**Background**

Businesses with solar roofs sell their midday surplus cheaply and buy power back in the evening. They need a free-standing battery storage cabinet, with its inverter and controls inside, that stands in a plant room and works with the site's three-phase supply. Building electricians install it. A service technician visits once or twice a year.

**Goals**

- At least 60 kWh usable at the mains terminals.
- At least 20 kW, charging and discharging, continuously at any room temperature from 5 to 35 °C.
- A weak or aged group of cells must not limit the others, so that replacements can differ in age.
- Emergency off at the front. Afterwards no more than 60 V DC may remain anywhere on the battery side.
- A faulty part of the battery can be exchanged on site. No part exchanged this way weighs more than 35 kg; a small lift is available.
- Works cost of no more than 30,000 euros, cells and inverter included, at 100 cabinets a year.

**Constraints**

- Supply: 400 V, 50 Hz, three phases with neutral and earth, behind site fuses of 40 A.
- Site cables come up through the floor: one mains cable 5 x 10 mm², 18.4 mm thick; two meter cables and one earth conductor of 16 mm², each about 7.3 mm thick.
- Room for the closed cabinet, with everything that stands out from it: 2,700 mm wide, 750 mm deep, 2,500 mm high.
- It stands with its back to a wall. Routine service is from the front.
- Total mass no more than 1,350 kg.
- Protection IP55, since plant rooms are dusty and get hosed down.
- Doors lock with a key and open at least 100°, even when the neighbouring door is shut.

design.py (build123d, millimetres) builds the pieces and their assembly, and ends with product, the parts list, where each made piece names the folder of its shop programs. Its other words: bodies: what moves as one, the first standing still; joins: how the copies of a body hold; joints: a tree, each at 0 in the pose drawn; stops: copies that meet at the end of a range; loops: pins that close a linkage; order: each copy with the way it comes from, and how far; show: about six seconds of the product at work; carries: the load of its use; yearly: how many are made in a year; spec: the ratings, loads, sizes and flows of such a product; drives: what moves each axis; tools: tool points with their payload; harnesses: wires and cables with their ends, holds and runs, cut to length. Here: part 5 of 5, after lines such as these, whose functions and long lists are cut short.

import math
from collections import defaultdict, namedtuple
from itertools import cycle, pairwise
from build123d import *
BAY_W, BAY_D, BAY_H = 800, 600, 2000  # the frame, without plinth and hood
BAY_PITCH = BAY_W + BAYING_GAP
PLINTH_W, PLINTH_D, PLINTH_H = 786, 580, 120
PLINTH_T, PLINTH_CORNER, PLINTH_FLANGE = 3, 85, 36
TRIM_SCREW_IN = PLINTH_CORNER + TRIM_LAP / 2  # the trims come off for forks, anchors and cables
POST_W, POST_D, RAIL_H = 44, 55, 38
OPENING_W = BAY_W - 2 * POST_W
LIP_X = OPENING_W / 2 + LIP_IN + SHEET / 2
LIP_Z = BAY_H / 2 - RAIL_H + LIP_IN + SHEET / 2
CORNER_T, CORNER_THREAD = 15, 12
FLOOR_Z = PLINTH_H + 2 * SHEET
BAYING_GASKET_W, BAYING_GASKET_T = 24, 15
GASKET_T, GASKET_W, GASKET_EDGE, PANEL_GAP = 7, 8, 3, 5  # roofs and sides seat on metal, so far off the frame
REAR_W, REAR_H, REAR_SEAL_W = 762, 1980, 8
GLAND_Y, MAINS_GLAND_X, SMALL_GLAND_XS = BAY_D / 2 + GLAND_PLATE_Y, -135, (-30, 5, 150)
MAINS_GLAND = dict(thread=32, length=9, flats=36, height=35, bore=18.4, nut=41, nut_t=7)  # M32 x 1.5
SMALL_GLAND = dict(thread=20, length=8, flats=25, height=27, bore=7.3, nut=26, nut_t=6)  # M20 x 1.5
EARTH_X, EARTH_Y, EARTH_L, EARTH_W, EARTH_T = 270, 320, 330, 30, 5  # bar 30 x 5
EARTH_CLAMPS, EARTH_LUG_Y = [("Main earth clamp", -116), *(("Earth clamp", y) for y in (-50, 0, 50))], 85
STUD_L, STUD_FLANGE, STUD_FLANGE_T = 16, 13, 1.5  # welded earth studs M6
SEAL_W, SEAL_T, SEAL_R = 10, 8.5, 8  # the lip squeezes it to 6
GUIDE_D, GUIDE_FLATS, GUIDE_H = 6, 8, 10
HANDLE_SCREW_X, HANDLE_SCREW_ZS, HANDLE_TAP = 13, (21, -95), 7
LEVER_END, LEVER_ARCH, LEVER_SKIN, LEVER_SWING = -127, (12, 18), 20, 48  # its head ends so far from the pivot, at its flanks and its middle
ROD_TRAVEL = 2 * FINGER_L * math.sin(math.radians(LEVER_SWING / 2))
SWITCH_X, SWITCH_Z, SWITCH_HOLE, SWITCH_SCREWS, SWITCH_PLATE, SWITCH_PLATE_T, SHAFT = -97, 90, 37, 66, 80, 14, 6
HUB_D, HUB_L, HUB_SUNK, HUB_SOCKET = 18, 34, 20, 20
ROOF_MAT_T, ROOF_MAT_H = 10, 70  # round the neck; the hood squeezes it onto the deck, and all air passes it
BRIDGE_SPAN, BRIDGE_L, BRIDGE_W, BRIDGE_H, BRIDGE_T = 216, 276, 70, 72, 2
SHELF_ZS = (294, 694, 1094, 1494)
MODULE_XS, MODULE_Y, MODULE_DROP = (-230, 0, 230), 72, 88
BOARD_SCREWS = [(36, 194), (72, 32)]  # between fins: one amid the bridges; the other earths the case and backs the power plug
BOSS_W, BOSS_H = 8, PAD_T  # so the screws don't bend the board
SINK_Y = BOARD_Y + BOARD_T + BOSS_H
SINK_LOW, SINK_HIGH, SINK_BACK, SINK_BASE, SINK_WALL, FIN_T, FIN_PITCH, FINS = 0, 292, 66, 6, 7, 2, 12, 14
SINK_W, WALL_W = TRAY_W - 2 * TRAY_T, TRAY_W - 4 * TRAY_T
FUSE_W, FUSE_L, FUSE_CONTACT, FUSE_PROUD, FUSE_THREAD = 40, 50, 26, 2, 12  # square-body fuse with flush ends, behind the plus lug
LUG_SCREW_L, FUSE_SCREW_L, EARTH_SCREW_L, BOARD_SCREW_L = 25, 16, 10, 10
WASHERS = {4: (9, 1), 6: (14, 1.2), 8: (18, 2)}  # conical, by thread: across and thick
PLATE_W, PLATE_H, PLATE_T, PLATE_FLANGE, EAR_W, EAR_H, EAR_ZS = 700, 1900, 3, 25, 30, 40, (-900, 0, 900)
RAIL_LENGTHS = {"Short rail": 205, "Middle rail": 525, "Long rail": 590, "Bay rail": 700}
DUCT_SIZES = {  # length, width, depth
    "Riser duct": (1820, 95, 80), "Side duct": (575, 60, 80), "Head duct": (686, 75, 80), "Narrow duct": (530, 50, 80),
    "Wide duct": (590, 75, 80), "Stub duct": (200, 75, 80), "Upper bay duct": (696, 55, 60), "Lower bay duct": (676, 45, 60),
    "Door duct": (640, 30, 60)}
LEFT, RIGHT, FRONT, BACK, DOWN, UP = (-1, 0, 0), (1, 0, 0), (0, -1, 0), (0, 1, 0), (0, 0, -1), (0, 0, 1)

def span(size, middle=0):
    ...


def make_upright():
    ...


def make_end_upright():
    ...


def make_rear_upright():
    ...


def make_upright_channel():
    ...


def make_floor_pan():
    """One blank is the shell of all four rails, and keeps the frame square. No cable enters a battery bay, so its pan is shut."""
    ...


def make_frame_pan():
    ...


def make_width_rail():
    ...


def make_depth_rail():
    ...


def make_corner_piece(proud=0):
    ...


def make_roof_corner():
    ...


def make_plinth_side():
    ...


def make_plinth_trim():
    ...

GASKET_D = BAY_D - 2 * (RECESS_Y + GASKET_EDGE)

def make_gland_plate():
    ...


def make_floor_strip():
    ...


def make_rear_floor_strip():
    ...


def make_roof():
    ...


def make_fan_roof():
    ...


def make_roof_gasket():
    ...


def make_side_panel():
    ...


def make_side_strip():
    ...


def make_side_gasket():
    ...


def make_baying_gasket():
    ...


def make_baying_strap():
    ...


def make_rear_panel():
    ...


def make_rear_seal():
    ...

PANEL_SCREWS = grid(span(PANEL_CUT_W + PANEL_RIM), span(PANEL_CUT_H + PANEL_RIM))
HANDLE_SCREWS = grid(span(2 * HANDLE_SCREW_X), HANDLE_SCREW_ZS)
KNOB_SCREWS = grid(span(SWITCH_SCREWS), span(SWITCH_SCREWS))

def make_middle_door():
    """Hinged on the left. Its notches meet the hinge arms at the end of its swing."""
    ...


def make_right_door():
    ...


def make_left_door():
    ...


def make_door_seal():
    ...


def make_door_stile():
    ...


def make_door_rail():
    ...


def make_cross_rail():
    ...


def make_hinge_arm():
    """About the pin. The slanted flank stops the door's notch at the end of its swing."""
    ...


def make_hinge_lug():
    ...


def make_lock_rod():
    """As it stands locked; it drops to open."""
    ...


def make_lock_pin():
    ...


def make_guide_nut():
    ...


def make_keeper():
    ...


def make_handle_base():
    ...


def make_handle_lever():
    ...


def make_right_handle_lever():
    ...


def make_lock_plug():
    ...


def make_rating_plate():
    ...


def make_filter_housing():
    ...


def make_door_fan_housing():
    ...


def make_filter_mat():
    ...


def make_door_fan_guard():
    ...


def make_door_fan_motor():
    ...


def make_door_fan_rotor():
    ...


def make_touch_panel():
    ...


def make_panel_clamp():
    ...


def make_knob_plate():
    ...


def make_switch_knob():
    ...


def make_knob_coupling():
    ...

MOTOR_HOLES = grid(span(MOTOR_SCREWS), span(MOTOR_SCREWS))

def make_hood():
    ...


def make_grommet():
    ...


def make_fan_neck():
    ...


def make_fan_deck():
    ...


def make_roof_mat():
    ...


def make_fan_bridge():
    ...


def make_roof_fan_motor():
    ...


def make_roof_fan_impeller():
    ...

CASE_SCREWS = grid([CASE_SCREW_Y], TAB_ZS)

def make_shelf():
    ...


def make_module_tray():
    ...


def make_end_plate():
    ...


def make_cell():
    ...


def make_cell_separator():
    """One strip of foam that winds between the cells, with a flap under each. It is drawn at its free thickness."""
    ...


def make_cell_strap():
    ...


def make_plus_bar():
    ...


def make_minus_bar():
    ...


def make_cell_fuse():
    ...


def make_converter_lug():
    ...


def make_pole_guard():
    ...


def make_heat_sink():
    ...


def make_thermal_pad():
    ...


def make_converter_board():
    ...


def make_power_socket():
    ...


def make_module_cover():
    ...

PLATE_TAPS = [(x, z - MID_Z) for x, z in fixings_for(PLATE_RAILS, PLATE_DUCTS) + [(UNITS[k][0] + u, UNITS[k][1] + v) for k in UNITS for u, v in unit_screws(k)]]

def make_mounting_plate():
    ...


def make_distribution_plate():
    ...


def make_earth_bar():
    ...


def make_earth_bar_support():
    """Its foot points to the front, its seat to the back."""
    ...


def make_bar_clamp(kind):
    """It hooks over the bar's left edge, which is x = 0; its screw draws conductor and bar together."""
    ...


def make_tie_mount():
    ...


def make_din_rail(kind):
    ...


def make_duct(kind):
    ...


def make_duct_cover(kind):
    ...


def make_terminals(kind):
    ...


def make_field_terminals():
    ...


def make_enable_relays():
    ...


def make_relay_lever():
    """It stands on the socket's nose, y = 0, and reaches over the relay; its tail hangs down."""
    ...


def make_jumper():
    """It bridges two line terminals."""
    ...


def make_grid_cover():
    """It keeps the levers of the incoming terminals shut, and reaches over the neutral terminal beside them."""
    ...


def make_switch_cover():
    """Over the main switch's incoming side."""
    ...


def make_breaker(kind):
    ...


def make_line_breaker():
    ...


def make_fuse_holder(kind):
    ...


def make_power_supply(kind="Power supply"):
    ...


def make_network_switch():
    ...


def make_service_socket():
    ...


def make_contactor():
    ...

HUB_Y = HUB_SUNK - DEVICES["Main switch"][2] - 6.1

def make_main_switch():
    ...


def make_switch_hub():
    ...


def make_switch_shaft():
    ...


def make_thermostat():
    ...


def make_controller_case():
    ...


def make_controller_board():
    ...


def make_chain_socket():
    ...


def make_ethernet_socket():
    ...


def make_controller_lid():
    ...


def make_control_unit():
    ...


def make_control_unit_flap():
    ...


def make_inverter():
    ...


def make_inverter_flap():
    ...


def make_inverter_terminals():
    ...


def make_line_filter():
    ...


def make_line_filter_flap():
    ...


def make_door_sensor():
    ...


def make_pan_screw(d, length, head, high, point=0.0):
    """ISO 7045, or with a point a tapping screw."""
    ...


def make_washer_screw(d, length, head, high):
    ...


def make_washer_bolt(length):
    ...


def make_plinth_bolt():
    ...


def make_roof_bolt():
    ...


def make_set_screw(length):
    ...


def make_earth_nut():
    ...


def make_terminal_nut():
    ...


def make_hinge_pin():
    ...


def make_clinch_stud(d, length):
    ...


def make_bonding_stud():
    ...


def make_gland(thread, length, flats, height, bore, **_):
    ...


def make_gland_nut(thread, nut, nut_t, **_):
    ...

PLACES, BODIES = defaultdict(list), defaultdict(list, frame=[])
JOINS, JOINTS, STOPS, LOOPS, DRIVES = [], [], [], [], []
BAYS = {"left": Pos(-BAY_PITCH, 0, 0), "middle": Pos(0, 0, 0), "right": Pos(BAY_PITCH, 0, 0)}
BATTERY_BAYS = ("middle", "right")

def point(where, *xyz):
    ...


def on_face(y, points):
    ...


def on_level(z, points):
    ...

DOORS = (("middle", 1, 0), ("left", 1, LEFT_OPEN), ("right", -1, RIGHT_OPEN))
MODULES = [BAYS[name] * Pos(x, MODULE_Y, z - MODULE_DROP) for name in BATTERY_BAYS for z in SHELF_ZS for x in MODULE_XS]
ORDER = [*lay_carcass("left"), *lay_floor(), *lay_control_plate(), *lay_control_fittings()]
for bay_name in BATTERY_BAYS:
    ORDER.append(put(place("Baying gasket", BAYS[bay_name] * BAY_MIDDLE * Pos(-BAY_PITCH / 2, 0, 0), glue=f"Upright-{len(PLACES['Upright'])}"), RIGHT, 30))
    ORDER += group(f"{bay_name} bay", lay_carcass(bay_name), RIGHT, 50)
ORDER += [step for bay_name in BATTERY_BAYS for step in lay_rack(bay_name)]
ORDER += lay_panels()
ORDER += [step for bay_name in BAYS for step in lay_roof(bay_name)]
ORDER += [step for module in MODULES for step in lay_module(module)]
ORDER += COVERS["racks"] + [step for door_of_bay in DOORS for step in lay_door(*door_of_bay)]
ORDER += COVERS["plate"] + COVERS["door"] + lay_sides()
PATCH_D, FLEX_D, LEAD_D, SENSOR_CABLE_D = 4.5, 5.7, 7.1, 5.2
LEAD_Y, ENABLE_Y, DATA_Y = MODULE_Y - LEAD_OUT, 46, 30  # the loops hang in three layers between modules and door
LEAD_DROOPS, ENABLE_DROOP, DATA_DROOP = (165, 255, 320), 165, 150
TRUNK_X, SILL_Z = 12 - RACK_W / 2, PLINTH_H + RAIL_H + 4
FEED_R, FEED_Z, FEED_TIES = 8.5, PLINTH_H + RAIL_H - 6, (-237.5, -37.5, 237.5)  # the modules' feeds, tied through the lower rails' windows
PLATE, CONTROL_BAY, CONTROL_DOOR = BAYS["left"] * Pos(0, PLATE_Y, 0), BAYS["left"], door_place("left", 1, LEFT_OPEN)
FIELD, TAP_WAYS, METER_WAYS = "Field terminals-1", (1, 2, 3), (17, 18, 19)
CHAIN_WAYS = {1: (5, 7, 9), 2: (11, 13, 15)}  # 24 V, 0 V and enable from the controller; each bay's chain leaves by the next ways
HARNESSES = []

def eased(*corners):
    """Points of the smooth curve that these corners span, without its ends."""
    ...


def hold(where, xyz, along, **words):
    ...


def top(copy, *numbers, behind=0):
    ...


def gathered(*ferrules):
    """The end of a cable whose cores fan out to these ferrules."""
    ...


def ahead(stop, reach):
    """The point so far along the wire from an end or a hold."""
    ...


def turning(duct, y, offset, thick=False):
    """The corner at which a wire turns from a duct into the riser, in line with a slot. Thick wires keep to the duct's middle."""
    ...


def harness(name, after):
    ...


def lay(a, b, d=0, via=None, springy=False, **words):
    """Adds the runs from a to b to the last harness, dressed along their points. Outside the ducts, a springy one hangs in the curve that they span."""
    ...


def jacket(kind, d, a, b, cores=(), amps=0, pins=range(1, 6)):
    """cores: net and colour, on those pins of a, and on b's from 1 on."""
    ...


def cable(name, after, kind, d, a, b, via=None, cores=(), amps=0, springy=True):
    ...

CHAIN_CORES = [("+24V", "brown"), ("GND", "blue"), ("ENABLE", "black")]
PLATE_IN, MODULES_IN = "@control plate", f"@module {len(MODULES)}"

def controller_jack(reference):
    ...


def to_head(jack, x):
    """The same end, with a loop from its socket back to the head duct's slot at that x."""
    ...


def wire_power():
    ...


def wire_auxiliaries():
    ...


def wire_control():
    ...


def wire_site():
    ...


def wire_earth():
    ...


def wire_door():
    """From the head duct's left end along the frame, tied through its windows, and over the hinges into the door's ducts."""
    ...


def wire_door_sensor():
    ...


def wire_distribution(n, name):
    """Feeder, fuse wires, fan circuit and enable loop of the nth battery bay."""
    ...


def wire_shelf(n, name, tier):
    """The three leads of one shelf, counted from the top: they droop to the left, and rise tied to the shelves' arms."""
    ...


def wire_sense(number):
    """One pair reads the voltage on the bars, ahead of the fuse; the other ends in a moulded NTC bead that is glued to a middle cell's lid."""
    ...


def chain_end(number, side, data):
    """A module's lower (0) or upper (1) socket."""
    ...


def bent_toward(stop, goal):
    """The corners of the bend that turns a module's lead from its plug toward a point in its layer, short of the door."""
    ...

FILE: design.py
def wire_chain(n, name, data):
    """From the lowest right module upward, from module to module."""
    wide = len(MODULE_XS)
    order = [wide * (len(SHELF_ZS) * (n - 1) + tier) + k for tier in range(len(SHELF_ZS)) for k in range(1, wide + 1)[::1 if tier % 2 else -1]]
    title, kind, d, y, droop, cores = (("data", "Cat5e patch cable, white", PATCH_D, DATA_Y, DATA_DROOP, ()) if data else
                                       ("enable", "3x0.75 cable, light grey", FLEX_D, ENABLE_Y, ENABLE_DROOP, CHAIN_CORES))
    for k, (first, second) in enumerate(pairwise(order), 1):
        a, b = chain_end(first, 1, data), chain_end(second, 0, data)
        (x, _, z), (u, _, w) = a.root, b.root
        low = max(w - droop, SILL_Z)
        sag = [[x + (u - x) * share, y, low] for share in (0.2, 0.8)] if x != u else [[x + (60 if data else 100), y, z + (w - z) * share] for share in (0.25, 0.7)]
        loop = eased(a.root, *bent_toward(a, sag[0]), *sag, *bent_toward(b, sag[1])[::-1], b.root)
        cable(f"{name.title()} {title} link {k}", MODULES_IN, kind, d, a, b, loop, cores, 2.2 * (1 - k / len(order)), springy=False)


def wire_feeds():
    """Each bay's data and enable cable: out of the riser's foot, and in one bundle along the lower rails to the first module of its chains."""
    x, y, sill = FEED_R - OPENING_W / 2, POST_D + FEED_R, PLINTH_H + RAIL_H + FEED_R
    side = [hold(CONTROL_BAY, (x, at, FEED_Z), FRONT, tie="Depth rail-1") for at in (375, 150)]
    left, middle, right = ([hold(bay, (at, y, FEED_Z), RIGHT, tie=f"Width rail-{4 * k + 1}") for at in FEED_TIES] for k, bay in enumerate(BAYS.values()))
    over = [[[joint - 120, y, FEED_Z], [joint - 65, y, sill], [joint + 65, y, sill], [joint + 120, y, FEED_Z]] for joint in span(BAY_PITCH)]
    harness("Module feeds", MODULES_IN)
    lay(side[0], right[1], via=[side[1], point(CONTROL_BAY, x, y, FEED_Z), *left, *over[0], *middle, *over[1], right[0]])
    for n, fork in enumerate((middle[1], right[1]), 1):
        first = len(MODULE_XS) * (len(SHELF_ZS) * (n - 1) + 1)
        port, terminals = to_head(controller_jack(f"J{6 + n}"), -130 - 20 * n), gathered(*top(FIELD, *(k + 1 for k in CHAIN_WAYS[n])))  # the first two pairs are bridged
        for data, kind, d, a, layer, cores in ((True, "Cat5e cable, purple", PATCH_D, port, DATA_Y, ()), (False, "3x0.75 cable, light grey", FLEX_D, terminals, ENABLE_Y, CHAIN_CORES)):
            corner = turning(a.duct, -60 if data else -28, 8 * n, thick=True)
            lay(a, side[0], d, [corner, [*corner[:2], FEED_Z], ahead(side[0], -45)])
            b = chain_end(first, 0, data)
            u, _, w = b.root
            lay(fork, b, d, eased(ahead(fork, 20), ahead(fork, 70), [u - 45, layer, SILL_Z + 25], [u, layer, w], b.root))
            jacket(kind, d, a, b, cores, 2.2)


wire_power()
wire_auxiliaries()
wire_control()
wire_site()
wire_earth()
wire_door()
wire_door_sensor()
wire_feeds()
for bay_number, bay_name in enumerate(BATTERY_BAYS, 1):
    wire_distribution(bay_number, bay_name)
    for shelf_tier in range(len(SHELF_ZS)):
        wire_shelf(bay_number, bay_name, shelf_tier)
    wire_chain(bay_number, bay_name, data=True)
    wire_chain(bay_number, bay_name, data=False)
for module_number in range(1, len(MODULES) + 1):
    wire_sense(module_number)

# ================================================================ pieces
PAINT, BLACK, ZINC, PALE, DUCT_GREY = "#e4e5e7 paint", "#1a1a1a paint", "zinc steel", "#dfe0de plastic", "#8f928c plastic"
ANTHRACITE, PETROL, GREY = "#3a3c44 plastic", "#8fc9d0 plastic", "#a4a6a6 plastic"
STEEL, GALVANISED, STRONG_STEEL = "steel DC01", "galvanised steel DX51D", "structural steel S355"
PITCHES = {4: 0.7, 5: 0.8, 6: 1, 8: 1.25, 12: 1.75, 20: 1.5, 32: 1.5}


def threads(d, points, direction, depth, male=False):
    return [{"male": male, "d": d, "pitch": PITCHES[d], "from": list(p), "to": [a + depth * b for a, b in zip(p, direction)]} for p in points]


def made(name, material, finish, **more):
    return {name: {"folder": name.lower().replace(" ", "_"), "material": material, "finish": finish, **more}}


def bought(what, material, finish, grams, **more):
    return {"bought": what, "material": material, "finish": finish, "grams": grams, **more}


def device(what, finish, grams, **more):
    return bought(what, "PA6-GF30 V0", finish, grams, **more)


def sponge_strip(wide, thick, w, h):
    """Laid round a frame of that size, its ends butted at the bottom."""
    metres = round(2 * (w + h) / 1000, 1)
    return bought(f"self-adhesive soft EPDM foam sealing strip {wide} x {thick}, {metres} m", "foam", "black rubber", round(0.1 * wide * thick * metres))


def washer_screw(d, length, grams, kind="pan head screw"):
    return bought(f"{kind} M{d} x {length} with captive conical spring washer, DIN 6900-5", "steel, class 8.8", ZINC, grams, threads=threads(d, [(0, 0, 0)], DOWN, length - WASHERS[d][1], True))


def gland_pieces(name, what, sizes, grams):
    return {name: bought(what, "PA6", "black plastic", grams, threads=threads(sizes["thread"], [(0, 0, 0)], DOWN, sizes["length"], True)),
            name + " nut": bought(f"gland locknut M{sizes['thread']} x 1.5, nylon", "PA6", "black plastic", round(grams / 6), threads=threads(sizes["thread"], [(0, 0, 0)], UP, sizes["nut_t"]))}


def duct_pieces(kind):
    length, width, depth = DUCT_SIZES[kind]
    what = f"slotted wiring duct {width} x {depth} with cover, cut to {length}"
    finish = "#c6c5c1 plastic" if kind == "Door duct" else DUCT_GREY
    return {kind: bought(what, "PVC", finish, round(length * (width + depth) / 450)), kind + " cover": bought(what, "PVC", finish, round(length * (width + 11) / 480))}


FILTER_FAN = "cabinet filter fan, cut-out 292, 550 m3/h, external rotor motor 230 V 70 W, diagonal impeller"
FILTER = "cabinet inlet filter, cut-out 292, with mat and louvre grille"
ROOF_FAN = "backward-curved fan with external rotor motor 190, 230 V 58 W, 500 m3/h"
TOUCH = "touch panel 6 inch, cut-out 138 x 108, Ethernet, 24 V 6 W"
KNOB = "door-coupling rotary handle, emergency off, lockable, for a 6 mm shaft"
ISOLATOR = "switch-disconnector 3-pole 63 A 400 V with auxiliary contact, for a 6 mm shaft, rail clip"
HANDLE = "cabinet lift handle for a flat lock rod, die-cast, with sprung catch and key lock, for either hand"
RELAYS = "two plug-in relays, coil 24 V DC 0.4 W with diode, contact 6 A, on sockets with ejector levers, rail clip"
CONTROL_UNIT = "inverter control unit, book size 50, 24 V 24 W"
INVERTER = "bidirectional line inverter 24 kW, 400 V 35 A, 650 V DC, with precharge and fan"
LINE_FILTER = "line filter with choke 24 kW, 400 V 35 A, with fan"
THERMOSTAT = "cabinet thermostat 5 to 60 C, 230 V 10 A, rail clip"

PIECES = {
    **made("Upright", STEEL, PAINT), **made("Width rail", STEEL, PAINT), **made("Depth rail", STEEL, PAINT),
    **made("Corner piece", "mild steel S235", PAINT, threads=threads(CORNER_THREAD, [(0, 0, 0)], UP, CORNER_T)),
    **made("Plinth side", STEEL, BLACK, threads=[t for side in (-1, 1) for t in threads(6, [(TRIM_SCREW_IN, side * PLINTH_D / 2, 0)], (0, -side, 0), PLINTH_T)]),
    **made("Plinth trim", STEEL, BLACK),
    **made("Floor strip", GALVANISED, ZINC), **made("Rear floor strip", GALVANISED, ZINC), **made("Gland plate", STEEL, BLACK),
    **made("Roof", STEEL, PAINT), **made("Fan roof", STEEL, PAINT), **made("Side panel", STEEL, PAINT), **made("Rear panel", STEEL, PAINT),
    **made("End upright", STEEL, PAINT), **made("Rear upright", STEEL, PAINT), **made("Baying strap", GALVANISED, ZINC),
    **made("Left door", STEEL, PAINT), **made("Middle door", STEEL, PAINT), **made("Right door", STEEL, PAINT),
    **made("Door stile", STEEL, PAINT), **made("Door rail", STEEL, PAINT), **made("Cross rail", GALVANISED, ZINC),
    **made("Upright channel", STEEL, PAINT), **made("Frame pan", STEEL, PAINT), **made("Floor pan", STEEL, PAINT),
    **made("Lock rod", STRONG_STEEL, ZINC), **made("Lock pin", STRONG_STEEL, ZINC), **made("Keeper", STRONG_STEEL, ZINC),
    **made("Guide nut", "brass C360", "nickel", threads=threads(4, [(0, 0, 0)], UP, GUIDE_H)),
    **made("Rating plate", "aluminium 5052-H32", "aluminium"), **made("Panel clamp", "aluminium 5052-H32", "aluminium"),
    **made("Hood", "ABS V0", "#f0f0f3 plastic"), **made("Fan neck", STEEL, PAINT), **made("Fan deck", STEEL, PAINT), **made("Fan bridge", GALVANISED, ZINC),
    **made("Shelf", GALVANISED, ZINC), **made("Module tray", STEEL, BLACK), **made("End plate", "GPO-3 laminate", "#30302e plastic"),
    **made("Plus bar", "aluminium 1350", "tin"), **made("Minus bar", "aluminium 1350", "tin"),
    **made("Converter lug", "copper ETP", "tin"), **made("Thermal pad", "silicone", "grey rubber"),
    **made("Heat sink", "aluminium 6063-T6", "aluminium", threads=[
        *threads(4, on_face(SINK_Y - BOSS_H, BOARD_SCREWS), BACK, BOSS_H + SINK_BASE),
        *(t for side in (-1, 1) for t in threads(4, [(side * SINK_W / 2, y, z) for y, z in CASE_SCREWS], (-side, 0, 0), SINK_WALL))]),

    **made("Converter board", "FR4", "black plastic"), **made("Module cover", "aluminium 5052-H32", "#e0e0de paint"),
    **made("Mounting plate", GALVANISED, ZINC, threads=threads(5, on_face(0, PLATE_TAPS), BACK, PLATE_T)),
    **made("Distribution plate", GALVANISED, ZINC),
    **made("Earth bar", "copper ETP", "copper", threads=threads(6, [(0, EARTH_LUG_Y, 0)], DOWN, EARTH_T)), **made("Earth bar support", GALVANISED, ZINC),
    **made("Controller case", "PA12", ANTHRACITE), **made("Controller lid", "PA12", ANTHRACITE), **made("Controller board", "FR4", "green plastic"),
    **made("Cell separator", "foam", "black rubber"),
    **made("Roof corner", "mild steel S235", PAINT, threads=threads(CORNER_THREAD, [(0, 0, -PANEL_GAP)], UP, CORNER_T + PANEL_GAP)),
    **made("Side strip", "mild steel S235", PAINT),
    "Baying gasket": sponge_strip(BAYING_GASKET_W, BAYING_GASKET_T, GASKET_D, BAY_H),
    "Roof gasket": sponge_strip(GASKET_W, GASKET_T, OPENING_W, GASKET_D), "Side gasket": sponge_strip(GASKET_W, GASKET_T, GASKET_D, BAY_H),
    "Rear seal": sponge_strip(REAR_SEAL_W, SEAL_T, REAR_W, REAR_H), "Door seal": sponge_strip(SEAL_W, SEAL_T, 2 * LIP_X, 2 * LIP_Z),
    "Cell": bought("prismatic LiFePO4 cell 3.2 V 280 Ah, 173.9 x 71.7 x 204.6", "aluminium case, blue film", "#14245e plastic", 5358),
    "Cell strap": bought("steel strapping band 32 x 0.8, insulated", "spring steel", "black plastic", 208, flexible=True),
    "Cell fuse": bought("semiconductor fuse gR 500 A, 25000 A2s, breaks 50 kA DC, square body 40 with flush ends M8", "ceramic, tinned brass ends", "white plastic", 250,
                        threads=[*threads(8, [(0, 0, 0)], BACK, FUSE_THREAD), *threads(8, [(0, FUSE_L, 0)], FRONT, FUSE_THREAD)]),
    "Chain socket": bought("upright RJ45 board socket, two ports at 20", "PA6-GF30 V0, tinned brass pins", "black plastic", 7),
    "Ethernet socket": bought("upright RJ45 board socket with 10/100 magnetics", "PA6-GF30 V0, tinned brass pins", "black plastic", 5),
    "Power socket": bought("board header with its screw terminal plug and angled cable housing, pitch 5.08, 5 ways with 3 pins, 1000 V 12 A", "PA6-GF30 V0, tinned brass pins", "#d8541e plastic", 16),
    "Pole guard": bought("insulating edge clip for 4 mm, red, 32 long", "PVC", "#e02a1e plastic", 2.5),
    "Handle base": bought(HANDLE, "zinc", PAINT, 330, threads=threads(4, on_face(0, HANDLE_SCREWS), FRONT, HANDLE_TAP)), "Lock plug": bought(HANDLE, "zinc", "blackened steel", 15),
    "Handle lever": bought(HANDLE, "zinc", PAINT, 190), "Right handle lever": bought(HANDLE, "zinc", PAINT, 190),
    "Hinge arm": bought("screw-on frame leaf of a concealed cabinet hinge, 130 degrees, for a pin of 5, zinc plated", "cast steel", ZINC, 60),
    "Hinge lug": bought("weld-on door leaf of a concealed cabinet hinge, 130 degrees, for a pin of 5, bare", "mild steel S235", PAINT, 19),  # coated with the door
    "Main earth clamp": bought("conductor clamp for a 5 mm bar, 16 to 70 mm2, screw clip", "mild steel", "tin", 95),
    "Earth clamp": bought("conductor clamp for a 5 mm bar, 2.5 to 16 mm2, screw clip", "mild steel", ZINC, 25),
    "Filter housing": bought(FILTER, "ABS V0", PALE, 820), "Filter mat": bought(FILTER, "felt", "#c4c4c2 plastic", 40),
    "Door fan housing": bought(FILTER_FAN, "ABS V0", PALE, 1300), "Door fan mat": bought(FILTER_FAN, "felt", "#c4c4c2 plastic", 40),
    "Door fan guard": bought(FILTER_FAN, "mild steel", "blackened steel", 110),
    "Door fan motor": bought(FILTER_FAN, "aluminium", "aluminium", 400), "Door fan rotor": bought(FILTER_FAN, "PA6-GF30 V0", "black plastic", 900),
    "Roof mat": bought(f"fine filter mat for IP55, strip {ROOF_MAT_H} x {ROOF_MAT_T}, 1.2 m", "felt", "#c4c4c2 plastic", 30),
    "Roof fan motor": bought(ROOF_FAN, "aluminium", "aluminium", 700, threads=threads(4, on_level(BRIDGE_H, MOTOR_HOLES), DOWN, 10)),
    "Roof fan impeller": bought(ROOF_FAN, "PA6-GF30 V0", "black plastic", 550),
    "Touch panel": bought(TOUCH, "PC-ABS V0", "#cfcfd0 plastic", 525, threads=threads(4, on_face(0, PANEL_SCREWS), FRONT, 6)),
    "Knob plate": device(KNOB, "yellow plastic", 70, threads=threads(4, on_face(0, KNOB_SCREWS), FRONT, 10)),
    "Switch knob": device(KNOB, "red plastic", 45), "Knob coupling": device(KNOB, "black plastic", 25),
    "Switch shaft": bought("extension shaft 6 square with point and cross pin, for a door-coupling handle, cut to 400", "mild steel", ZINC, 114),
    "Main switch": device(ISOLATOR, PALE, 900), "Switch hub": bought(ISOLATOR, "zinc", ZINC, 50, threads=threads(4, [(0, HUB_Y - HUB_L + 7, HUB_D / 2)], DOWN, (HUB_D - SHAFT) / 2)),
    "Control unit": device(CONTROL_UNIT, ANTHRACITE, 2188), "Control unit flap": device(CONTROL_UNIT, PETROL, 12),
    "Inverter": device(INVERTER, ANTHRACITE, 10200), "Inverter flap": device(INVERTER, PETROL, 60), "Inverter terminals": device(INVERTER, GREY, 350),
    "Line filter": device(LINE_FILTER, ANTHRACITE, 21000), "Line filter flap": device(LINE_FILTER, PETROL, 50),
    "Power supply": device("rail power supply 24 V 10 A 240 W, rail clip", "#23262e plastic", 800),
    "Buffer module": device("buffer module 24 V 10 A, rail clip", "black plastic", 350),
    "Network switch": device("network switch 5 ports, 24 V 3 W, rail clip", ANTHRACITE, 250),
    "Residual breaker": device("residual current breaker 4-pole 40 A 30 mA 400 V, rail clip", PALE, 380),
    "Triple breaker": device("circuit breaker 3-pole C10 400 V, rail clip", PALE, 350),
    "Single breaker": device("circuit breaker 1-pole C6 230 V, rail clip", PALE, 120),
    "Line breaker": device("line circuit breaker 3-pole 40 A 400 V 10 kA, rail clip", "#23262e plastic", 1000),
    "Contactor": device("contactor 3-pole 50 A with twin box terminals, coil 24 V DC, rail clip", "#39424f plastic", 950),
    "Bay fuse holder": device("load-break fuse switch 2-pole 14x51 with fuses 25 A 1000 V DC, rail clip", PALE, 230),
    "Shelf fuse holder": device("fuse holder 2-pole 10x38 with fuses 8 A 1000 V DC and early-break auxiliary contact, rail clip", PALE, 130),
    "Service socket": device("service socket 16 A 230 V, rail clip", GREY, 110),
    "Signal terminals": device("three-wire rail terminals 6 x 4 mm2 32 A with plug-in bridges, rail clip", GREY, 55),
    "Field terminals": device("three-wire rail terminals 19 x 4 mm2 32 A with plug-in bridges and marker strip, rail clip", "#c4c4c2 plastic", 175),
    "Enable relays": device(RELAYS, ANTHRACITE, 130), "Relay lever": device(RELAYS, "#d8541e plastic", 3),
    "Supply terminals": device("rail terminals 10 x 6 mm2 41 A, bridged in two groups, rail clip", "#27345c plastic", 140),
    "Bus terminals": device("rail terminals 4 x 25 mm2 90 A 1000 V with levers, bridged in two groups, rail clip", "#c8541e plastic", 220),
    "Bay terminals": device("rail terminals 8 x 10 mm2 57 A 1000 V, bridged in two groups, rail clip", GREY, 150),
    "Shelf terminals": device("rail terminals 6 x 4 mm2 32 A 1000 V, bridged in two groups, rail clip", GREY, 60),
    "Fan terminals": device("rail terminals 4 x 4 mm2 32 A, rail clip", GREY, 36),
    "Earth terminals": device("rail earth terminals 3 x 2.5 mm2, rail clip", "#9cc02c plastic", 32),
    "Line terminals": device("six rail terminals 35 mm2 125 A, grey, rail clip", GREY, 510),
    "Neutral terminals": device("two rail terminals 35 mm2 125 A, blue, rail clip", "#1f62b8 plastic", 170),
    "Grid terminals": device("three rail terminals 35 mm2 125 A with orange levers, rail clip", "#e0822e plastic", 255),
    "Grid neutral terminal": device("rail terminal 35 mm2 125 A with levers, blue, rail clip", "#1f62b8 plastic", 85),
    "Main earth terminals": device("two rail earth terminals 35 mm2 with levers, rail clip", "#9cc02c plastic", 240),
    "Jumper": device("plug-in bridge for two 35 mm2 terminals, 125 A, spring clip", "#c01818 plastic", 9),
    "Grid cover": device("warning cover for four 35 mm2 terminals with levers, spring clip that only a screwdriver frees", "yellow plastic", 29),
    "Switch cover": device("terminal cover for the switch-disconnector's incoming side, spring clip that only a screwdriver frees", "yellow plastic", 10),
    "Tie mount": bought("self-adhesive cable tie mount 12.5 x 12.5", "PA6", PALE, 0.3),
    "Grommet": bought("push-in cable grommet for a 10 hole in 1.5 sheet, bore 6", "rubber EPDM", "black rubber", 0.6),
    "End clamp": device("rail end clamp 8 mm, rail clip", GREY, 9),
    "Thermostat": device(THERMOSTAT, "#c4c4c2 plastic", 104),
    "Door sensor": device("door proximity sensor 24 V", "black plastic", 70),
    **{kind: bought(f"DIN rail 35 x 7.5 slotted, cut to {length}", "mild steel", ZINC, round(0.32 * length)) for kind, length in RAIL_LENGTHS.items()},
    **{name: piece for kind in DUCT_SIZES for name, piece in duct_pieces(kind).items()},
    **gland_pieces("Mains gland", "polyamide cable gland M32, tightened on its cable", MAINS_GLAND, 32),
    **gland_pieces("Small gland", "polyamide cable gland M20, tightened on its cable", SMALL_GLAND, 12),
    "Terminal screw": washer_screw(8, LUG_SCREW_L, 18, "hexagon bolt"), "Fuse screw": washer_screw(8, FUSE_SCREW_L, 15.5, "hexagon bolt"),
    "Terminal nut": bought("flange nut M8, class 8, zinc plated, DIN 6923", "steel, class 8", ZINC, 7.9, threads=threads(8, [(0, 0, 0)], UP, 8)),
    "Earth screw": washer_screw(6, EARTH_SCREW_L, 6.6), "Board screw": washer_screw(4, BOARD_SCREW_L, 2.4),
    "Guide stud": {"bought": "STUD M4x12", "finish": PAINT}, "Earth stud": {"bought": "STUD M6x16", "finish": PAINT},  # only their heads are coated with the door
    "Frame screw": {"bought": "TAPPING 5.5x13"}, "Trim screw": {"bought": "ISO7045 M6x10", "finish": "blackened steel"},
    "Bonding stud": bought("earthing weld stud M6 x 16 with contact flange 13, steel 4.8, copper plated", "mild steel S235", "copper plated steel", 4.8,
                           threads=threads(6, [(0, 0, STUD_FLANGE_T)], UP, STUD_L - STUD_FLANGE_T, True)),
    "Sheet screw": {"bought": "TAPPING 4.8x9.5"}, "Lid screw": {"bought": "TAPPING 2.9x32"},
    "Panel screw": {"bought": "ISO7045 M5x8"}, "Case screw": {"bought": "ISO7045 M4x10"},
    "Handle screw": {"bought": "ISO7045 M4x8"}, "Earth nut": {"bought": "ISO7040 M6"},
    "Plinth bolt": {"bought": "ISO4762 M12x20"}, "Roof bolt": {"bought": "ISO4017 M12x20"},
    "Shaft screw": {"bought": "ISO4026 M4x6"},
    "Hinge pin": bought("headed clevis pin ISO 2341 A 5 x 50, zinc plated", "mild steel", ZINC, 8.2),
}

if __name__ == "__main__":
    upright = make_upright()
    end_upright = make_end_upright()
    rear_upright = make_rear_upright()
    upright_channel = make_upright_channel()
    frame_pan = make_frame_pan()
    floor_pan = make_floor_pan()
    width_rail = make_width_rail()
    depth_rail = make_depth_rail()
    corner_piece = make_corner_piece()
    roof_corner = make_roof_corner()
    plinth_side = make_plinth_side()
    plinth_trim = make_plinth_trim()
    floor_strip = make_floor_strip()
    rear_floor_strip = make_rear_floor_strip()
    gland_plate = make_gland_plate()
    roof = make_roof()
    fan_roof = make_fan_roof()
    side_panel = make_side_panel()
    side_strip = make_side_strip()
    rear_panel = make_rear_panel()
    roof_gasket = make_roof_gasket()
    side_gasket = make_side_gasket()
    baying_gasket = make_baying_gasket()
    rear_seal = make_rear_seal()
    door_seal = make_door_seal()
    baying_strap = make_baying_strap()
    left_door = make_left_door()
    middle_door = make_middle_door()
    right_door = make_right_door()
    door_stile = make_door_stile()
    door_rail = make_door_rail()
    cross_rail = make_cross_rail()
    hinge_arm = make_hinge_arm()
    hinge_lug = make_hinge_lug()
    lock_rod = make_lock_rod()
    lock_pin = make_lock_pin()
    keeper = make_keeper()
    switch_shaft = make_switch_shaft()
    guide_nut = make_guide_nut()
    handle_base = make_handle_base()
    handle_lever = make_handle_lever()
    right_handle_lever = make_right_handle_lever()
    rating_plate = make_rating_plate()
    panel_clamp = make_panel_clamp()
    hood = make_hood()
    fan_neck = make_fan_neck()
    fan_deck = make_fan_deck()
    fan_bridge = make_fan_bridge()
    roof_mat = make_roof_mat()
    shelf = make_shelf()
    module_tray = make_module_tray()
    end_plate = make_end_plate()
    plus_bar = make_plus_bar()
    minus_bar = make_minus_bar()
    converter_lug = make_converter_lug()
    thermal_pad = make_thermal_pad()
    heat_sink = make_heat_sink()
    converter_board = make_converter_board()
    module_cover = make_module_cover()
    mounting_plate = make_mounting_plate()
    distribution_plate = make_distribution_plate()
    earth_bar = make_earth_bar()
    earth_bar_support = make_earth_bar_support()
    main_earth_clamp = make_bar_clamp("Main earth clamp")
    earth_clamp = make_bar_clamp("Earth clamp")
    controller_case = make_controller_case()
    controller_lid = make_controller_lid()
    controller_board = make_controller_board()
    cell_separator = make_cell_separator()
    cell = make_cell()
    cell_strap = make_cell_strap()
    chain_socket = make_chain_socket()
    ethernet_socket = make_ethernet_socket()
    power_socket = make_power_socket()
    cell_fuse = make_cell_fuse()
    pole_guard = make_pole_guard()
    lock_plug = make_lock_plug()
    filter_housing = make_filter_housing()
    filter_mat = make_filter_mat()
    door_fan_housing = make_door_fan_housing()
    door_fan_mat = make_filter_mat()
    door_fan_guard = make_door_fan_guard()
    door_fan_motor = make_door_fan_motor()
    door_fan_rotor = make_door_fan_rotor()
    roof_fan_motor = make_roof_fan_motor()
    roof_fan_impeller = make_roof_fan_impeller()
    touch_panel = make_touch_panel()
    knob_plate = make_knob_plate()
    switch_knob = make_switch_knob()
    knob_coupling = make_knob_coupling()
    main_switch = make_main_switch()
    switch_hub = make_switch_hub()
    control_unit = make_control_unit()
    control_unit_flap = make_control_unit_flap()
    inverter = make_inverter()
    inverter_flap = make_inverter_flap()
    inverter_terminals = make_inverter_terminals()
    line_filter = make_line_filter()
    line_filter_flap = make_line_filter_flap()
    power_supply = make_power_supply()
    buffer_module = make_power_supply("Buffer module")
    network_switch = make_network_switch()
    residual_breaker = make_breaker("Residual breaker")
    triple_breaker = make_breaker("Triple breaker")
    single_breaker = make_breaker("Single breaker")
    line_breaker = make_line_breaker()
    contactor = make_contactor()
    bay_fuse_holder = make_fuse_holder("Bay fuse holder")
    shelf_fuse_holder = make_fuse_holder("Shelf fuse holder")
    service_socket = make_service_socket()
    signal_terminals = make_terminals("Signal terminals")
    field_terminals = make_field_terminals()
    enable_relays = make_enable_relays()
    relay_lever = make_relay_lever()
    supply_terminals = make_terminals("Supply terminals")
    bus_terminals = make_terminals("Bus terminals")
    bay_terminals = make_terminals("Bay terminals")
    shelf_terminals = make_terminals("Shelf terminals")
    fan_terminals = make_terminals("Fan terminals")
    earth_terminals = make_terminals("Earth terminals")
    line_terminals = make_terminals("Line terminals")
    neutral_terminals = make_terminals("Neutral terminals")
    grid_terminals = make_terminals("Grid terminals")
    grid_neutral_terminal = make_terminals("Grid neutral terminal")
    main_earth_terminals = make_terminals("Main earth terminals")
    jumper = make_jumper()
    grid_cover = make_grid_cover()
    switch_cover = make_switch_cover()
    tie_mount = make_tie_mount()
    grommet = make_grommet()
    end_clamp = make_terminals("End clamp")
    thermostat = make_thermostat()
    door_sensor = make_door_sensor()
    short_rail = make_din_rail("Short rail")
    middle_rail = make_din_rail("Middle rail")
    long_rail = make_din_rail("Long rail")
    bay_rail = make_din_rail("Bay rail")
    riser_duct = make_duct("Riser duct")
    riser_duct_cover = make_duct_cover("Riser duct")
    side_duct = make_duct("Side duct")
    side_duct_cover = make_duct_cover("Side duct")
    head_duct = make_duct("Head duct")
    head_duct_cover = make_duct_cover("Head duct")
    narrow_duct = make_duct("Narrow duct")
    narrow_duct_cover = make_duct_cover("Narrow duct")
    wide_duct = make_duct("Wide duct")
    wide_duct_cover = make_duct_cover("Wide duct")
    stub_duct = make_duct("Stub duct")
    stub_duct_cover = make_duct_cover("Stub duct")
    upper_bay_duct = make_duct("Upper bay duct")
    upper_bay_duct_cover = make_duct_cover("Upper bay duct")
    lower_bay_duct = make_duct("Lower bay duct")
    lower_bay_duct_cover = make_duct_cover("Lower bay duct")
    door_duct = make_duct("Door duct")
    door_duct_cover = make_duct_cover("Door duct")
    mains_gland = make_gland(**MAINS_GLAND)
    mains_gland_nut = make_gland_nut(**MAINS_GLAND)
    small_gland = make_gland(**SMALL_GLAND)
    small_gland_nut = make_gland_nut(**SMALL_GLAND)
    guide_stud = make_clinch_stud(4, 12)
    earth_stud = make_clinch_stud(6, 16)
    frame_screw = make_pan_screw(5.5, 13, 10.4, 4.56, point=4.4)
    trim_screw = make_pan_screw(6, 10, 12, 4.6)
    bonding_stud = make_bonding_stud()
    sheet_screw = make_pan_screw(4.8, 9.5, 9.1, 4, point=3.8)
    lid_screw = make_pan_screw(2.9, 32, 5.6, 2.4, point=2.3)
    panel_screw = make_pan_screw(5, 8, 9.5, 3.7)
    terminal_screw = make_washer_bolt(LUG_SCREW_L)
    fuse_screw = make_washer_bolt(FUSE_SCREW_L)
    terminal_nut = make_terminal_nut()
    board_screw = make_washer_screw(4, BOARD_SCREW_L, 8, 3.1)
    case_screw = make_pan_screw(4, 10, 8, 3.1)
    handle_screw = make_pan_screw(4, 8, 8, 3.1)
    earth_screw = make_washer_screw(6, EARTH_SCREW_L, 12, 4.6)
    earth_nut = make_earth_nut()
    plinth_bolt = make_plinth_bolt()
    roof_bolt = make_roof_bolt()
    shaft_screw = make_set_screw(6)
    hinge_pin = make_hinge_pin()
    assembly = Compound(children=[
        *[at * upright for at in PLACES["Upright"]],  # Upright
        *[at * end_upright for at in PLACES["End upright"]],  # End upright
        *[at * rear_upright for at in PLACES["Rear upright"]],  # Rear upright
        *[at * upright_channel for at in PLACES["Upright channel"]],  # Upright channel
        *[at * frame_pan for at in PLACES["Frame pan"]],  # Frame pan
        *[at * floor_pan for at in PLACES["Floor pan"]],  # Floor pan
        *[at * width_rail for at in PLACES["Width rail"]],  # Width rail
        *[at * depth_rail for at in PLACES["Depth rail"]],  # Depth rail
        *[at * corner_piece for at in PLACES["Corner piece"]],  # Corner piece
        *[at * roof_corner for at in PLACES["Roof corner"]],  # Roof corner
        *[at * plinth_side for at in PLACES["Plinth side"]],  # Plinth side
        *[at * plinth_trim for at in PLACES["Plinth trim"]],  # Plinth trim
        *[at * floor_strip for at in PLACES["Floor strip"]],  # Floor strip
        *[at * rear_floor_strip for at in PLACES["Rear floor strip"]],  # Rear floor strip
        *[at * gland_plate for at in PLACES["Gland plate"]],  # Gland plate
        *[at * roof for at in PLACES["Roof"]],  # Roof
        *[at * fan_roof for at in PLACES["Fan roof"]],  # Fan roof
        *[at * side_panel for at in PLACES["Side panel"]],  # Side panel
        *[at * side_strip for at in PLACES["Side strip"]],  # Side strip
        *[at * rear_panel for at in PLACES["Rear panel"]],  # Rear panel
        *[at * roof_gasket for at in PLACES["Roof gasket"]],  # Roof gasket
        *[at * side_gasket for at in PLACES["Side gasket"]],  # Side gasket
        *[at * baying_gasket for at in PLACES["Baying gasket"]],  # Baying gasket
        *[at * rear_seal for at in PLACES["Rear seal"]],  # Rear seal
        *[at * door_seal for at in PLACES["Door seal"]],  # Door seal
        *[at * baying_strap for at in PLACES["Baying strap"]],  # Baying strap
        *[at * left_door for at in PLACES["Left door"]],  # Left door
        *[at * middle_door for at in PLACES["Middle door"]],  # Middle door
        *[at * right_door for at in PLACES["Right door"]],  # Right door
        *[at * door_stile for at in PLACES["Door stile"]],  # Door stile
        *[at * door_rail for at in PLACES["Door rail"]],  # Door rail
        *[at * cross_rail for at in PLACES["Cross rail"]],  # Cross rail
        *[at * hinge_arm for at in PLACES["Hinge arm"]],  # Hinge arm
        *[at * hinge_lug for at in PLACES["Hinge lug"]],  # Hinge lug
        *[at * lock_rod for at in PLACES["Lock rod"]],  # Lock rod
        *[at * lock_pin for at in PLACES["Lock pin"]],  # Lock pin
        *[at * keeper for at in PLACES["Keeper"]],  # Keeper
        *[at * switch_shaft for at in PLACES["Switch shaft"]],  # Switch shaft
        *[at * guide_nut for at in PLACES["Guide nut"]],  # Guide nut
        *[at * handle_base for at in PLACES["Handle base"]],  # Handle base
        *[at * handle_lever for at in PLACES["Handle lever"]],  # Handle lever
        *[at * right_handle_lever for at in PLACES["Right handle lever"]],  # Right handle lever
        *[at * rating_plate for at in PLACES["Rating plate"]],  # Rating plate
        *[at * panel_clamp for at in PLACES["Panel clamp"]],  # Panel clamp
        *[at * hood for at in PLACES["Hood"]],  # Hood
        *[at * fan_neck for at in PLACES["Fan neck"]],  # Fan neck
        *[at * fan_deck for at in PLACES["Fan deck"]],  # Fan deck
        *[at * fan_bridge for at in PLACES["Fan bridge"]],  # Fan bridge
        *[at * roof_mat for at in PLACES["Roof mat"]],  # Roof mat
        *[at * shelf for at in PLACES["Shelf"]],  # Shelf
        *[at * module_tray for at in PLACES["Module tray"]],  # Module tray
        *[at * end_plate for at in PLACES["End plate"]],  # End plate
        *[at * plus_bar for at in PLACES["Plus bar"]],  # Plus bar
        *[at * minus_bar for at in PLACES["Minus bar"]],  # Minus bar
        *[at * converter_lug for at in PLACES["Converter lug"]],  # Converter lug
        *[at * thermal_pad for at in PLACES["Thermal pad"]],  # Thermal pad
        *[at * heat_sink for at in PLACES["Heat sink"]],  # Heat sink
        *[at * converter_board for at in PLACES["Converter board"]],  # Converter board
        *[at * module_cover for at in PLACES["Module cover"]],  # Module cover
        *[at * mounting_plate for at in PLACES["Mounting plate"]],  # Mounting plate
        *[at * distribution_plate for at in PLACES["Distribution plate"]],  # Distribution plate
        *[at * earth_bar for at in PLACES["Earth bar"]],  # Earth bar
        *[at * earth_bar_support for at in PLACES["Earth bar support"]],  # Earth bar support
        *[at * main_earth_clamp for at in PLACES["Main earth clamp"]],  # Main earth clamp
        *[at * earth_clamp for at in PLACES["Earth clamp"]],  # Earth clamp
        *[at * controller_case for at in PLACES["Controller case"]],  # Controller case
        *[at * controller_lid for at in PLACES["Controller lid"]],  # Controller lid
        *[at * controller_board for at in PLACES["Controller board"]],  # Controller board
        *[at * cell_separator for at in PLACES["Cell separator"]],  # Cell separator
        *[at * cell for at in PLACES["Cell"]],  # Cell
        *[at * cell_strap for at in PLACES["Cell strap"]],  # Cell strap
        *[at * chain_socket for at in PLACES["Chain socket"]],  # Chain socket
        *[at * ethernet_socket for at in PLACES["Ethernet socket"]],  # Ethernet socket
        *[at * power_socket for at in PLACES["Power socket"]],  # Power socket
        *[at * cell_fuse for at in PLACES["Cell fuse"]],  # Cell fuse
        *[at * pole_guard for at in PLACES["Pole guard"]],  # Pole guard
        *[at * lock_plug for at in PLACES["Lock plug"]],  # Lock plug
        *[at * filter_housing for at in PLACES["Filter housing"]],  # Filter housing
        *[at * filter_mat for at in PLACES["Filter mat"]],  # Filter mat
        *[at * door_fan_housing for at in PLACES["Door fan housing"]],  # Door fan housing
        *[at * door_fan_mat for at in PLACES["Door fan mat"]],  # Door fan mat
        *[at * door_fan_guard for at in PLACES["Door fan guard"]],  # Door fan guard
        *[at * door_fan_motor for at in PLACES["Door fan motor"]],  # Door fan motor
        *[at * door_fan_rotor for at in PLACES["Door fan rotor"]],  # Door fan rotor
        *[at * roof_fan_motor for at in PLACES["Roof fan motor"]],  # Roof fan motor
        *[at * roof_fan_impeller for at in PLACES["Roof fan impeller"]],  # Roof fan impeller
        *[at * touch_panel for at in PLACES["Touch panel"]],  # Touch panel
        *[at * knob_plate for at in PLACES["Knob plate"]],  # Knob plate
        *[at * switch_knob for at in PLACES["Switch knob"]],  # Switch knob
        *[at * knob_coupling for at in PLACES["Knob coupling"]],  # Knob coupling
        *[at * main_switch for at in PLACES["Main switch"]],  # Main switch
        *[at * switch_hub for at in PLACES["Switch hub"]],  # Switch hub
        *[at * control_unit for at in PLACES["Control unit"]],  # Control unit
        *[at * control_unit_flap for at in PLACES["Control unit flap"]],  # Control unit flap
        *[at * inverter for at in PLACES["Inverter"]],  # Inverter
        *[at * inverter_flap for at in PLACES["Inverter flap"]],  # Inverter flap
        *[at * inverter_terminals for at in PLACES["Inverter terminals"]],  # Inverter terminals
        *[at * line_filter for at in PLACES["Line filter"]],  # Line filter
        *[at * line_filter_flap for at in PLACES["Line filter flap"]],  # Line filter flap
        *[at * power_supply for at in PLACES["Power supply"]],  # Power supply
        *[at * buffer_module for at in PLACES["Buffer module"]],  # Buffer module
        *[at * network_switch for at in PLACES["Network switch"]],  # Network switch
        *[at * residual_breaker for at in PLACES["Residual breaker"]],  # Residual breaker
        *[at * triple_breaker for at in PLACES["Triple breaker"]],  # Triple breaker
        *[at * single_breaker for at in PLACES["Single breaker"]],  # Single breaker
        *[at * line_breaker for at in PLACES["Line breaker"]],  # Line breaker
        *[at * contactor for at in PLACES["Contactor"]],  # Contactor
        *[at * bay_fuse_holder for at in PLACES["Bay fuse holder"]],  # Bay fuse holder
        *[at * shelf_fuse_holder for at in PLACES["Shelf fuse holder"]],  # Shelf fuse holder
        *[at * service_socket for at in PLACES["Service socket"]],  # Service socket
        *[at * signal_terminals for at in PLACES["Signal terminals"]],  # Signal terminals
        *[at * field_terminals for at in PLACES["Field terminals"]],  # Field terminals
        *[at * enable_relays for at in PLACES["Enable relays"]],  # Enable relays
        *[at * relay_lever for at in PLACES["Relay lever"]],  # Relay lever
        *[at * supply_terminals for at in PLACES["Supply terminals"]],  # Supply terminals
        *[at * bus_terminals for at in PLACES["Bus terminals"]],  # Bus terminals
        *[at * bay_terminals for at in PLACES["Bay terminals"]],  # Bay terminals
        *[at * shelf_terminals for at in PLACES["Shelf terminals"]],  # Shelf terminals
        *[at * fan_terminals for at in PLACES["Fan terminals"]],  # Fan terminals
        *[at * earth_terminals for at in PLACES["Earth terminals"]],  # Earth terminals
        *[at * line_terminals for at in PLACES["Line terminals"]],  # Line terminals
        *[at * neutral_terminals for at in PLACES["Neutral terminals"]],  # Neutral terminals
        *[at * grid_terminals for at in PLACES["Grid terminals"]],  # Grid terminals
        *[at * grid_neutral_terminal for at in PLACES["Grid neutral terminal"]],  # Grid neutral terminal
        *[at * main_earth_terminals for at in PLACES["Main earth terminals"]],  # Main earth terminals
        *[at * jumper for at in PLACES["Jumper"]],  # Jumper
        *[at * grid_cover for at in PLACES["Grid cover"]],  # Grid cover
        *[at * switch_cover for at in PLACES["Switch cover"]],  # Switch cover
        *[at * tie_mount for at in PLACES["Tie mount"]],  # Tie mount
        *[at * grommet for at in PLACES["Grommet"]],  # Grommet
        *[at * end_clamp for at in PLACES["End clamp"]],  # End clamp
        *[at * thermostat for at in PLACES["Thermostat"]],  # Thermostat
        *[at * door_sensor for at in PLACES["Door sensor"]],  # Door sensor
        *[at * short_rail for at in PLACES["Short rail"]],  # Short rail
        *[at * middle_rail for at in PLACES["Middle rail"]],  # Middle rail
        *[at * long_rail for at in PLACES["Long rail"]],  # Long rail
        *[at * bay_rail for at in PLACES["Bay rail"]],  # Bay rail
        *[at * riser_duct for at in PLACES["Riser duct"]],  # Riser duct
        *[at * riser_duct_cover for at in PLACES["Riser duct cover"]],  # Riser duct cover
        *[at * side_duct for at in PLACES["Side duct"]],  # Side duct
        *[at * side_duct_cover for at in PLACES["Side duct cover"]],  # Side duct cover
        *[at * head_duct for at in PLACES["Head duct"]],  # Head duct
        *[at * head_duct_cover for at in PLACES["Head duct cover"]],  # Head duct cover
        *[at * narrow_duct for at in PLACES["Narrow duct"]],  # Narrow duct
        *[at * narrow_duct_cover for at in PLACES["Narrow duct cover"]],  # Narrow duct cover
        *[at * wide_duct for at in PLACES["Wide duct"]],  # Wide duct
        *[at * wide_duct_cover for at in PLACES["Wide duct cover"]],  # Wide duct cover
        *[at * stub_duct for at in PLACES["Stub duct"]],  # Stub duct
        *[at * stub_duct_cover for at in PLACES["Stub duct cover"]],  # Stub duct cover
        *[at * upper_bay_duct for at in PLACES["Upper bay duct"]],  # Upper bay duct
        *[at * upper_bay_duct_cover for at in PLACES["Upper bay duct cover"]],  # Upper bay duct cover
        *[at * lower_bay_duct for at in PLACES["Lower bay duct"]],  # Lower bay duct
        *[at * lower_bay_duct_cover for at in PLACES["Lower bay duct cover"]],  # Lower bay duct cover
        *[at * door_duct for at in PLACES["Door duct"]],  # Door duct
        *[at * door_duct_cover for at in PLACES["Door duct cover"]],  # Door duct cover
        *[at * mains_gland for at in PLACES["Mains gland"]],  # Mains gland
        *[at * mains_gland_nut for at in PLACES["Mains gland nut"]],  # Mains gland nut
        *[at * small_gland for at in PLACES["Small gland"]],  # Small gland
        *[at * small_gland_nut for at in PLACES["Small gland nut"]],  # Small gland nut
        *[at * guide_stud for at in PLACES["Guide stud"]],  # Guide stud
        *[at * earth_stud for at in PLACES["Earth stud"]],  # Earth stud
        *[at * frame_screw for at in PLACES["Frame screw"]],  # Frame screw
        *[at * trim_screw for at in PLACES["Trim screw"]],  # Trim screw
        *[at * bonding_stud for at in PLACES["Bonding stud"]],  # Bonding stud
        *[at * sheet_screw for at in PLACES["Sheet screw"]],  # Sheet screw
        *[at * lid_screw for at in PLACES["Lid screw"]],  # Lid screw
        *[at * panel_screw for at in PLACES["Panel screw"]],  # Panel screw
        *[at * terminal_screw for at in PLACES["Terminal screw"]],  # Terminal screw
        *[at * terminal_nut for at in PLACES["Terminal nut"]],  # Terminal nut
        *[at * fuse_screw for at in PLACES["Fuse screw"]],  # Fuse screw
        *[at * board_screw for at in PLACES["Board screw"]],  # Board screw
        *[at * case_screw for at in PLACES["Case screw"]],  # Case screw
        *[at * handle_screw for at in PLACES["Handle screw"]],  # Handle screw
        *[at * earth_screw for at in PLACES["Earth screw"]],  # Earth screw
        *[at * earth_nut for at in PLACES["Earth nut"]],  # Earth nut
        *[at * plinth_bolt for at in PLACES["Plinth bolt"]],  # Plinth bolt
        *[at * roof_bolt for at in PLACES["Roof bolt"]],  # Roof bolt
        *[at * shaft_screw for at in PLACES["Shaft screw"]],  # Shaft screw
        *[at * hinge_pin for at in PLACES["Hinge pin"]],  # Hinge pin
    ])

product = {
    "name": "Three-bay battery storage cabinet",
    "yearly": 100,
    "pieces": PIECES,
    "bodies": BODIES,
    "joins": JOINS,
    "joints": JOINTS,
    "stops": STOPS,
    "loops": LOOPS,
    "drives": DRIVES,
    "order": ORDER,
    "harnesses": HARNESSES,
    "tools": [{"on": "Shelf-8", "at": [BAY_PITCH, BAY_D / 2, SHELF_ZS[-1]], "payload_kg": 100}],
    "carries": [{"on": ["Shelf-8"], "newtons": 1000}],
    "show": [
        {"move": {f"{name} handle": LEVER_SWING for name in BAYS}, "seconds": 0.8},
        {"move": {"middle door": 100, **{drive["joint"]: 720 for drive in DRIVES}}, "seconds": 2.2},
        {"move": {**{f"{name} door": -angle for name, _, angle in DOORS}, **{drive["joint"]: 1440 for drive in DRIVES}}, "seconds": 2.2},
        {"move": {**{f"{name} handle": 0 for name in BAYS}, "switch knob": 90, "main switch": 90}, "seconds": 0.8}],
    "spec": {
        "grams": 1120000,
        "volts": 400, "amps": 35, "hz": 50, "watts": 24000, "ka": 10, "watts_lost": 2300, "cooling": "AF", "ip": "IP55",
        "mates": [["Long rail-1", "DIN rail"], ["Bay rail-1", "DIN rail"], ["Controller case-1", "DIN foot"], ["Cell-1", "prismatic 280"],
                  ["Gland plate-1", "gland hole M32", [MAINS_GLAND_X - BAY_PITCH, GLAND_Y, FLOOR_Z], UP],
                  ["Gland plate-1", "gland hole M20", [SMALL_GLAND_XS[2] - BAY_PITCH, GLAND_Y, FLOOR_Z], UP]],
        "work": [{"drive": "left handle", "by": "hand", "out": "left rod", "travel": round(ROD_TRAVEL), "newtons": 160}],  # four pins draw the door onto its seal
        "swap": {"pull": FRONT, "grip": "Module tray-23", "live": False, "tools": True}},  # its shelf's open fuse holder stops the bay's converters and parts it from the bus; the cells keep their 3.2 V
}
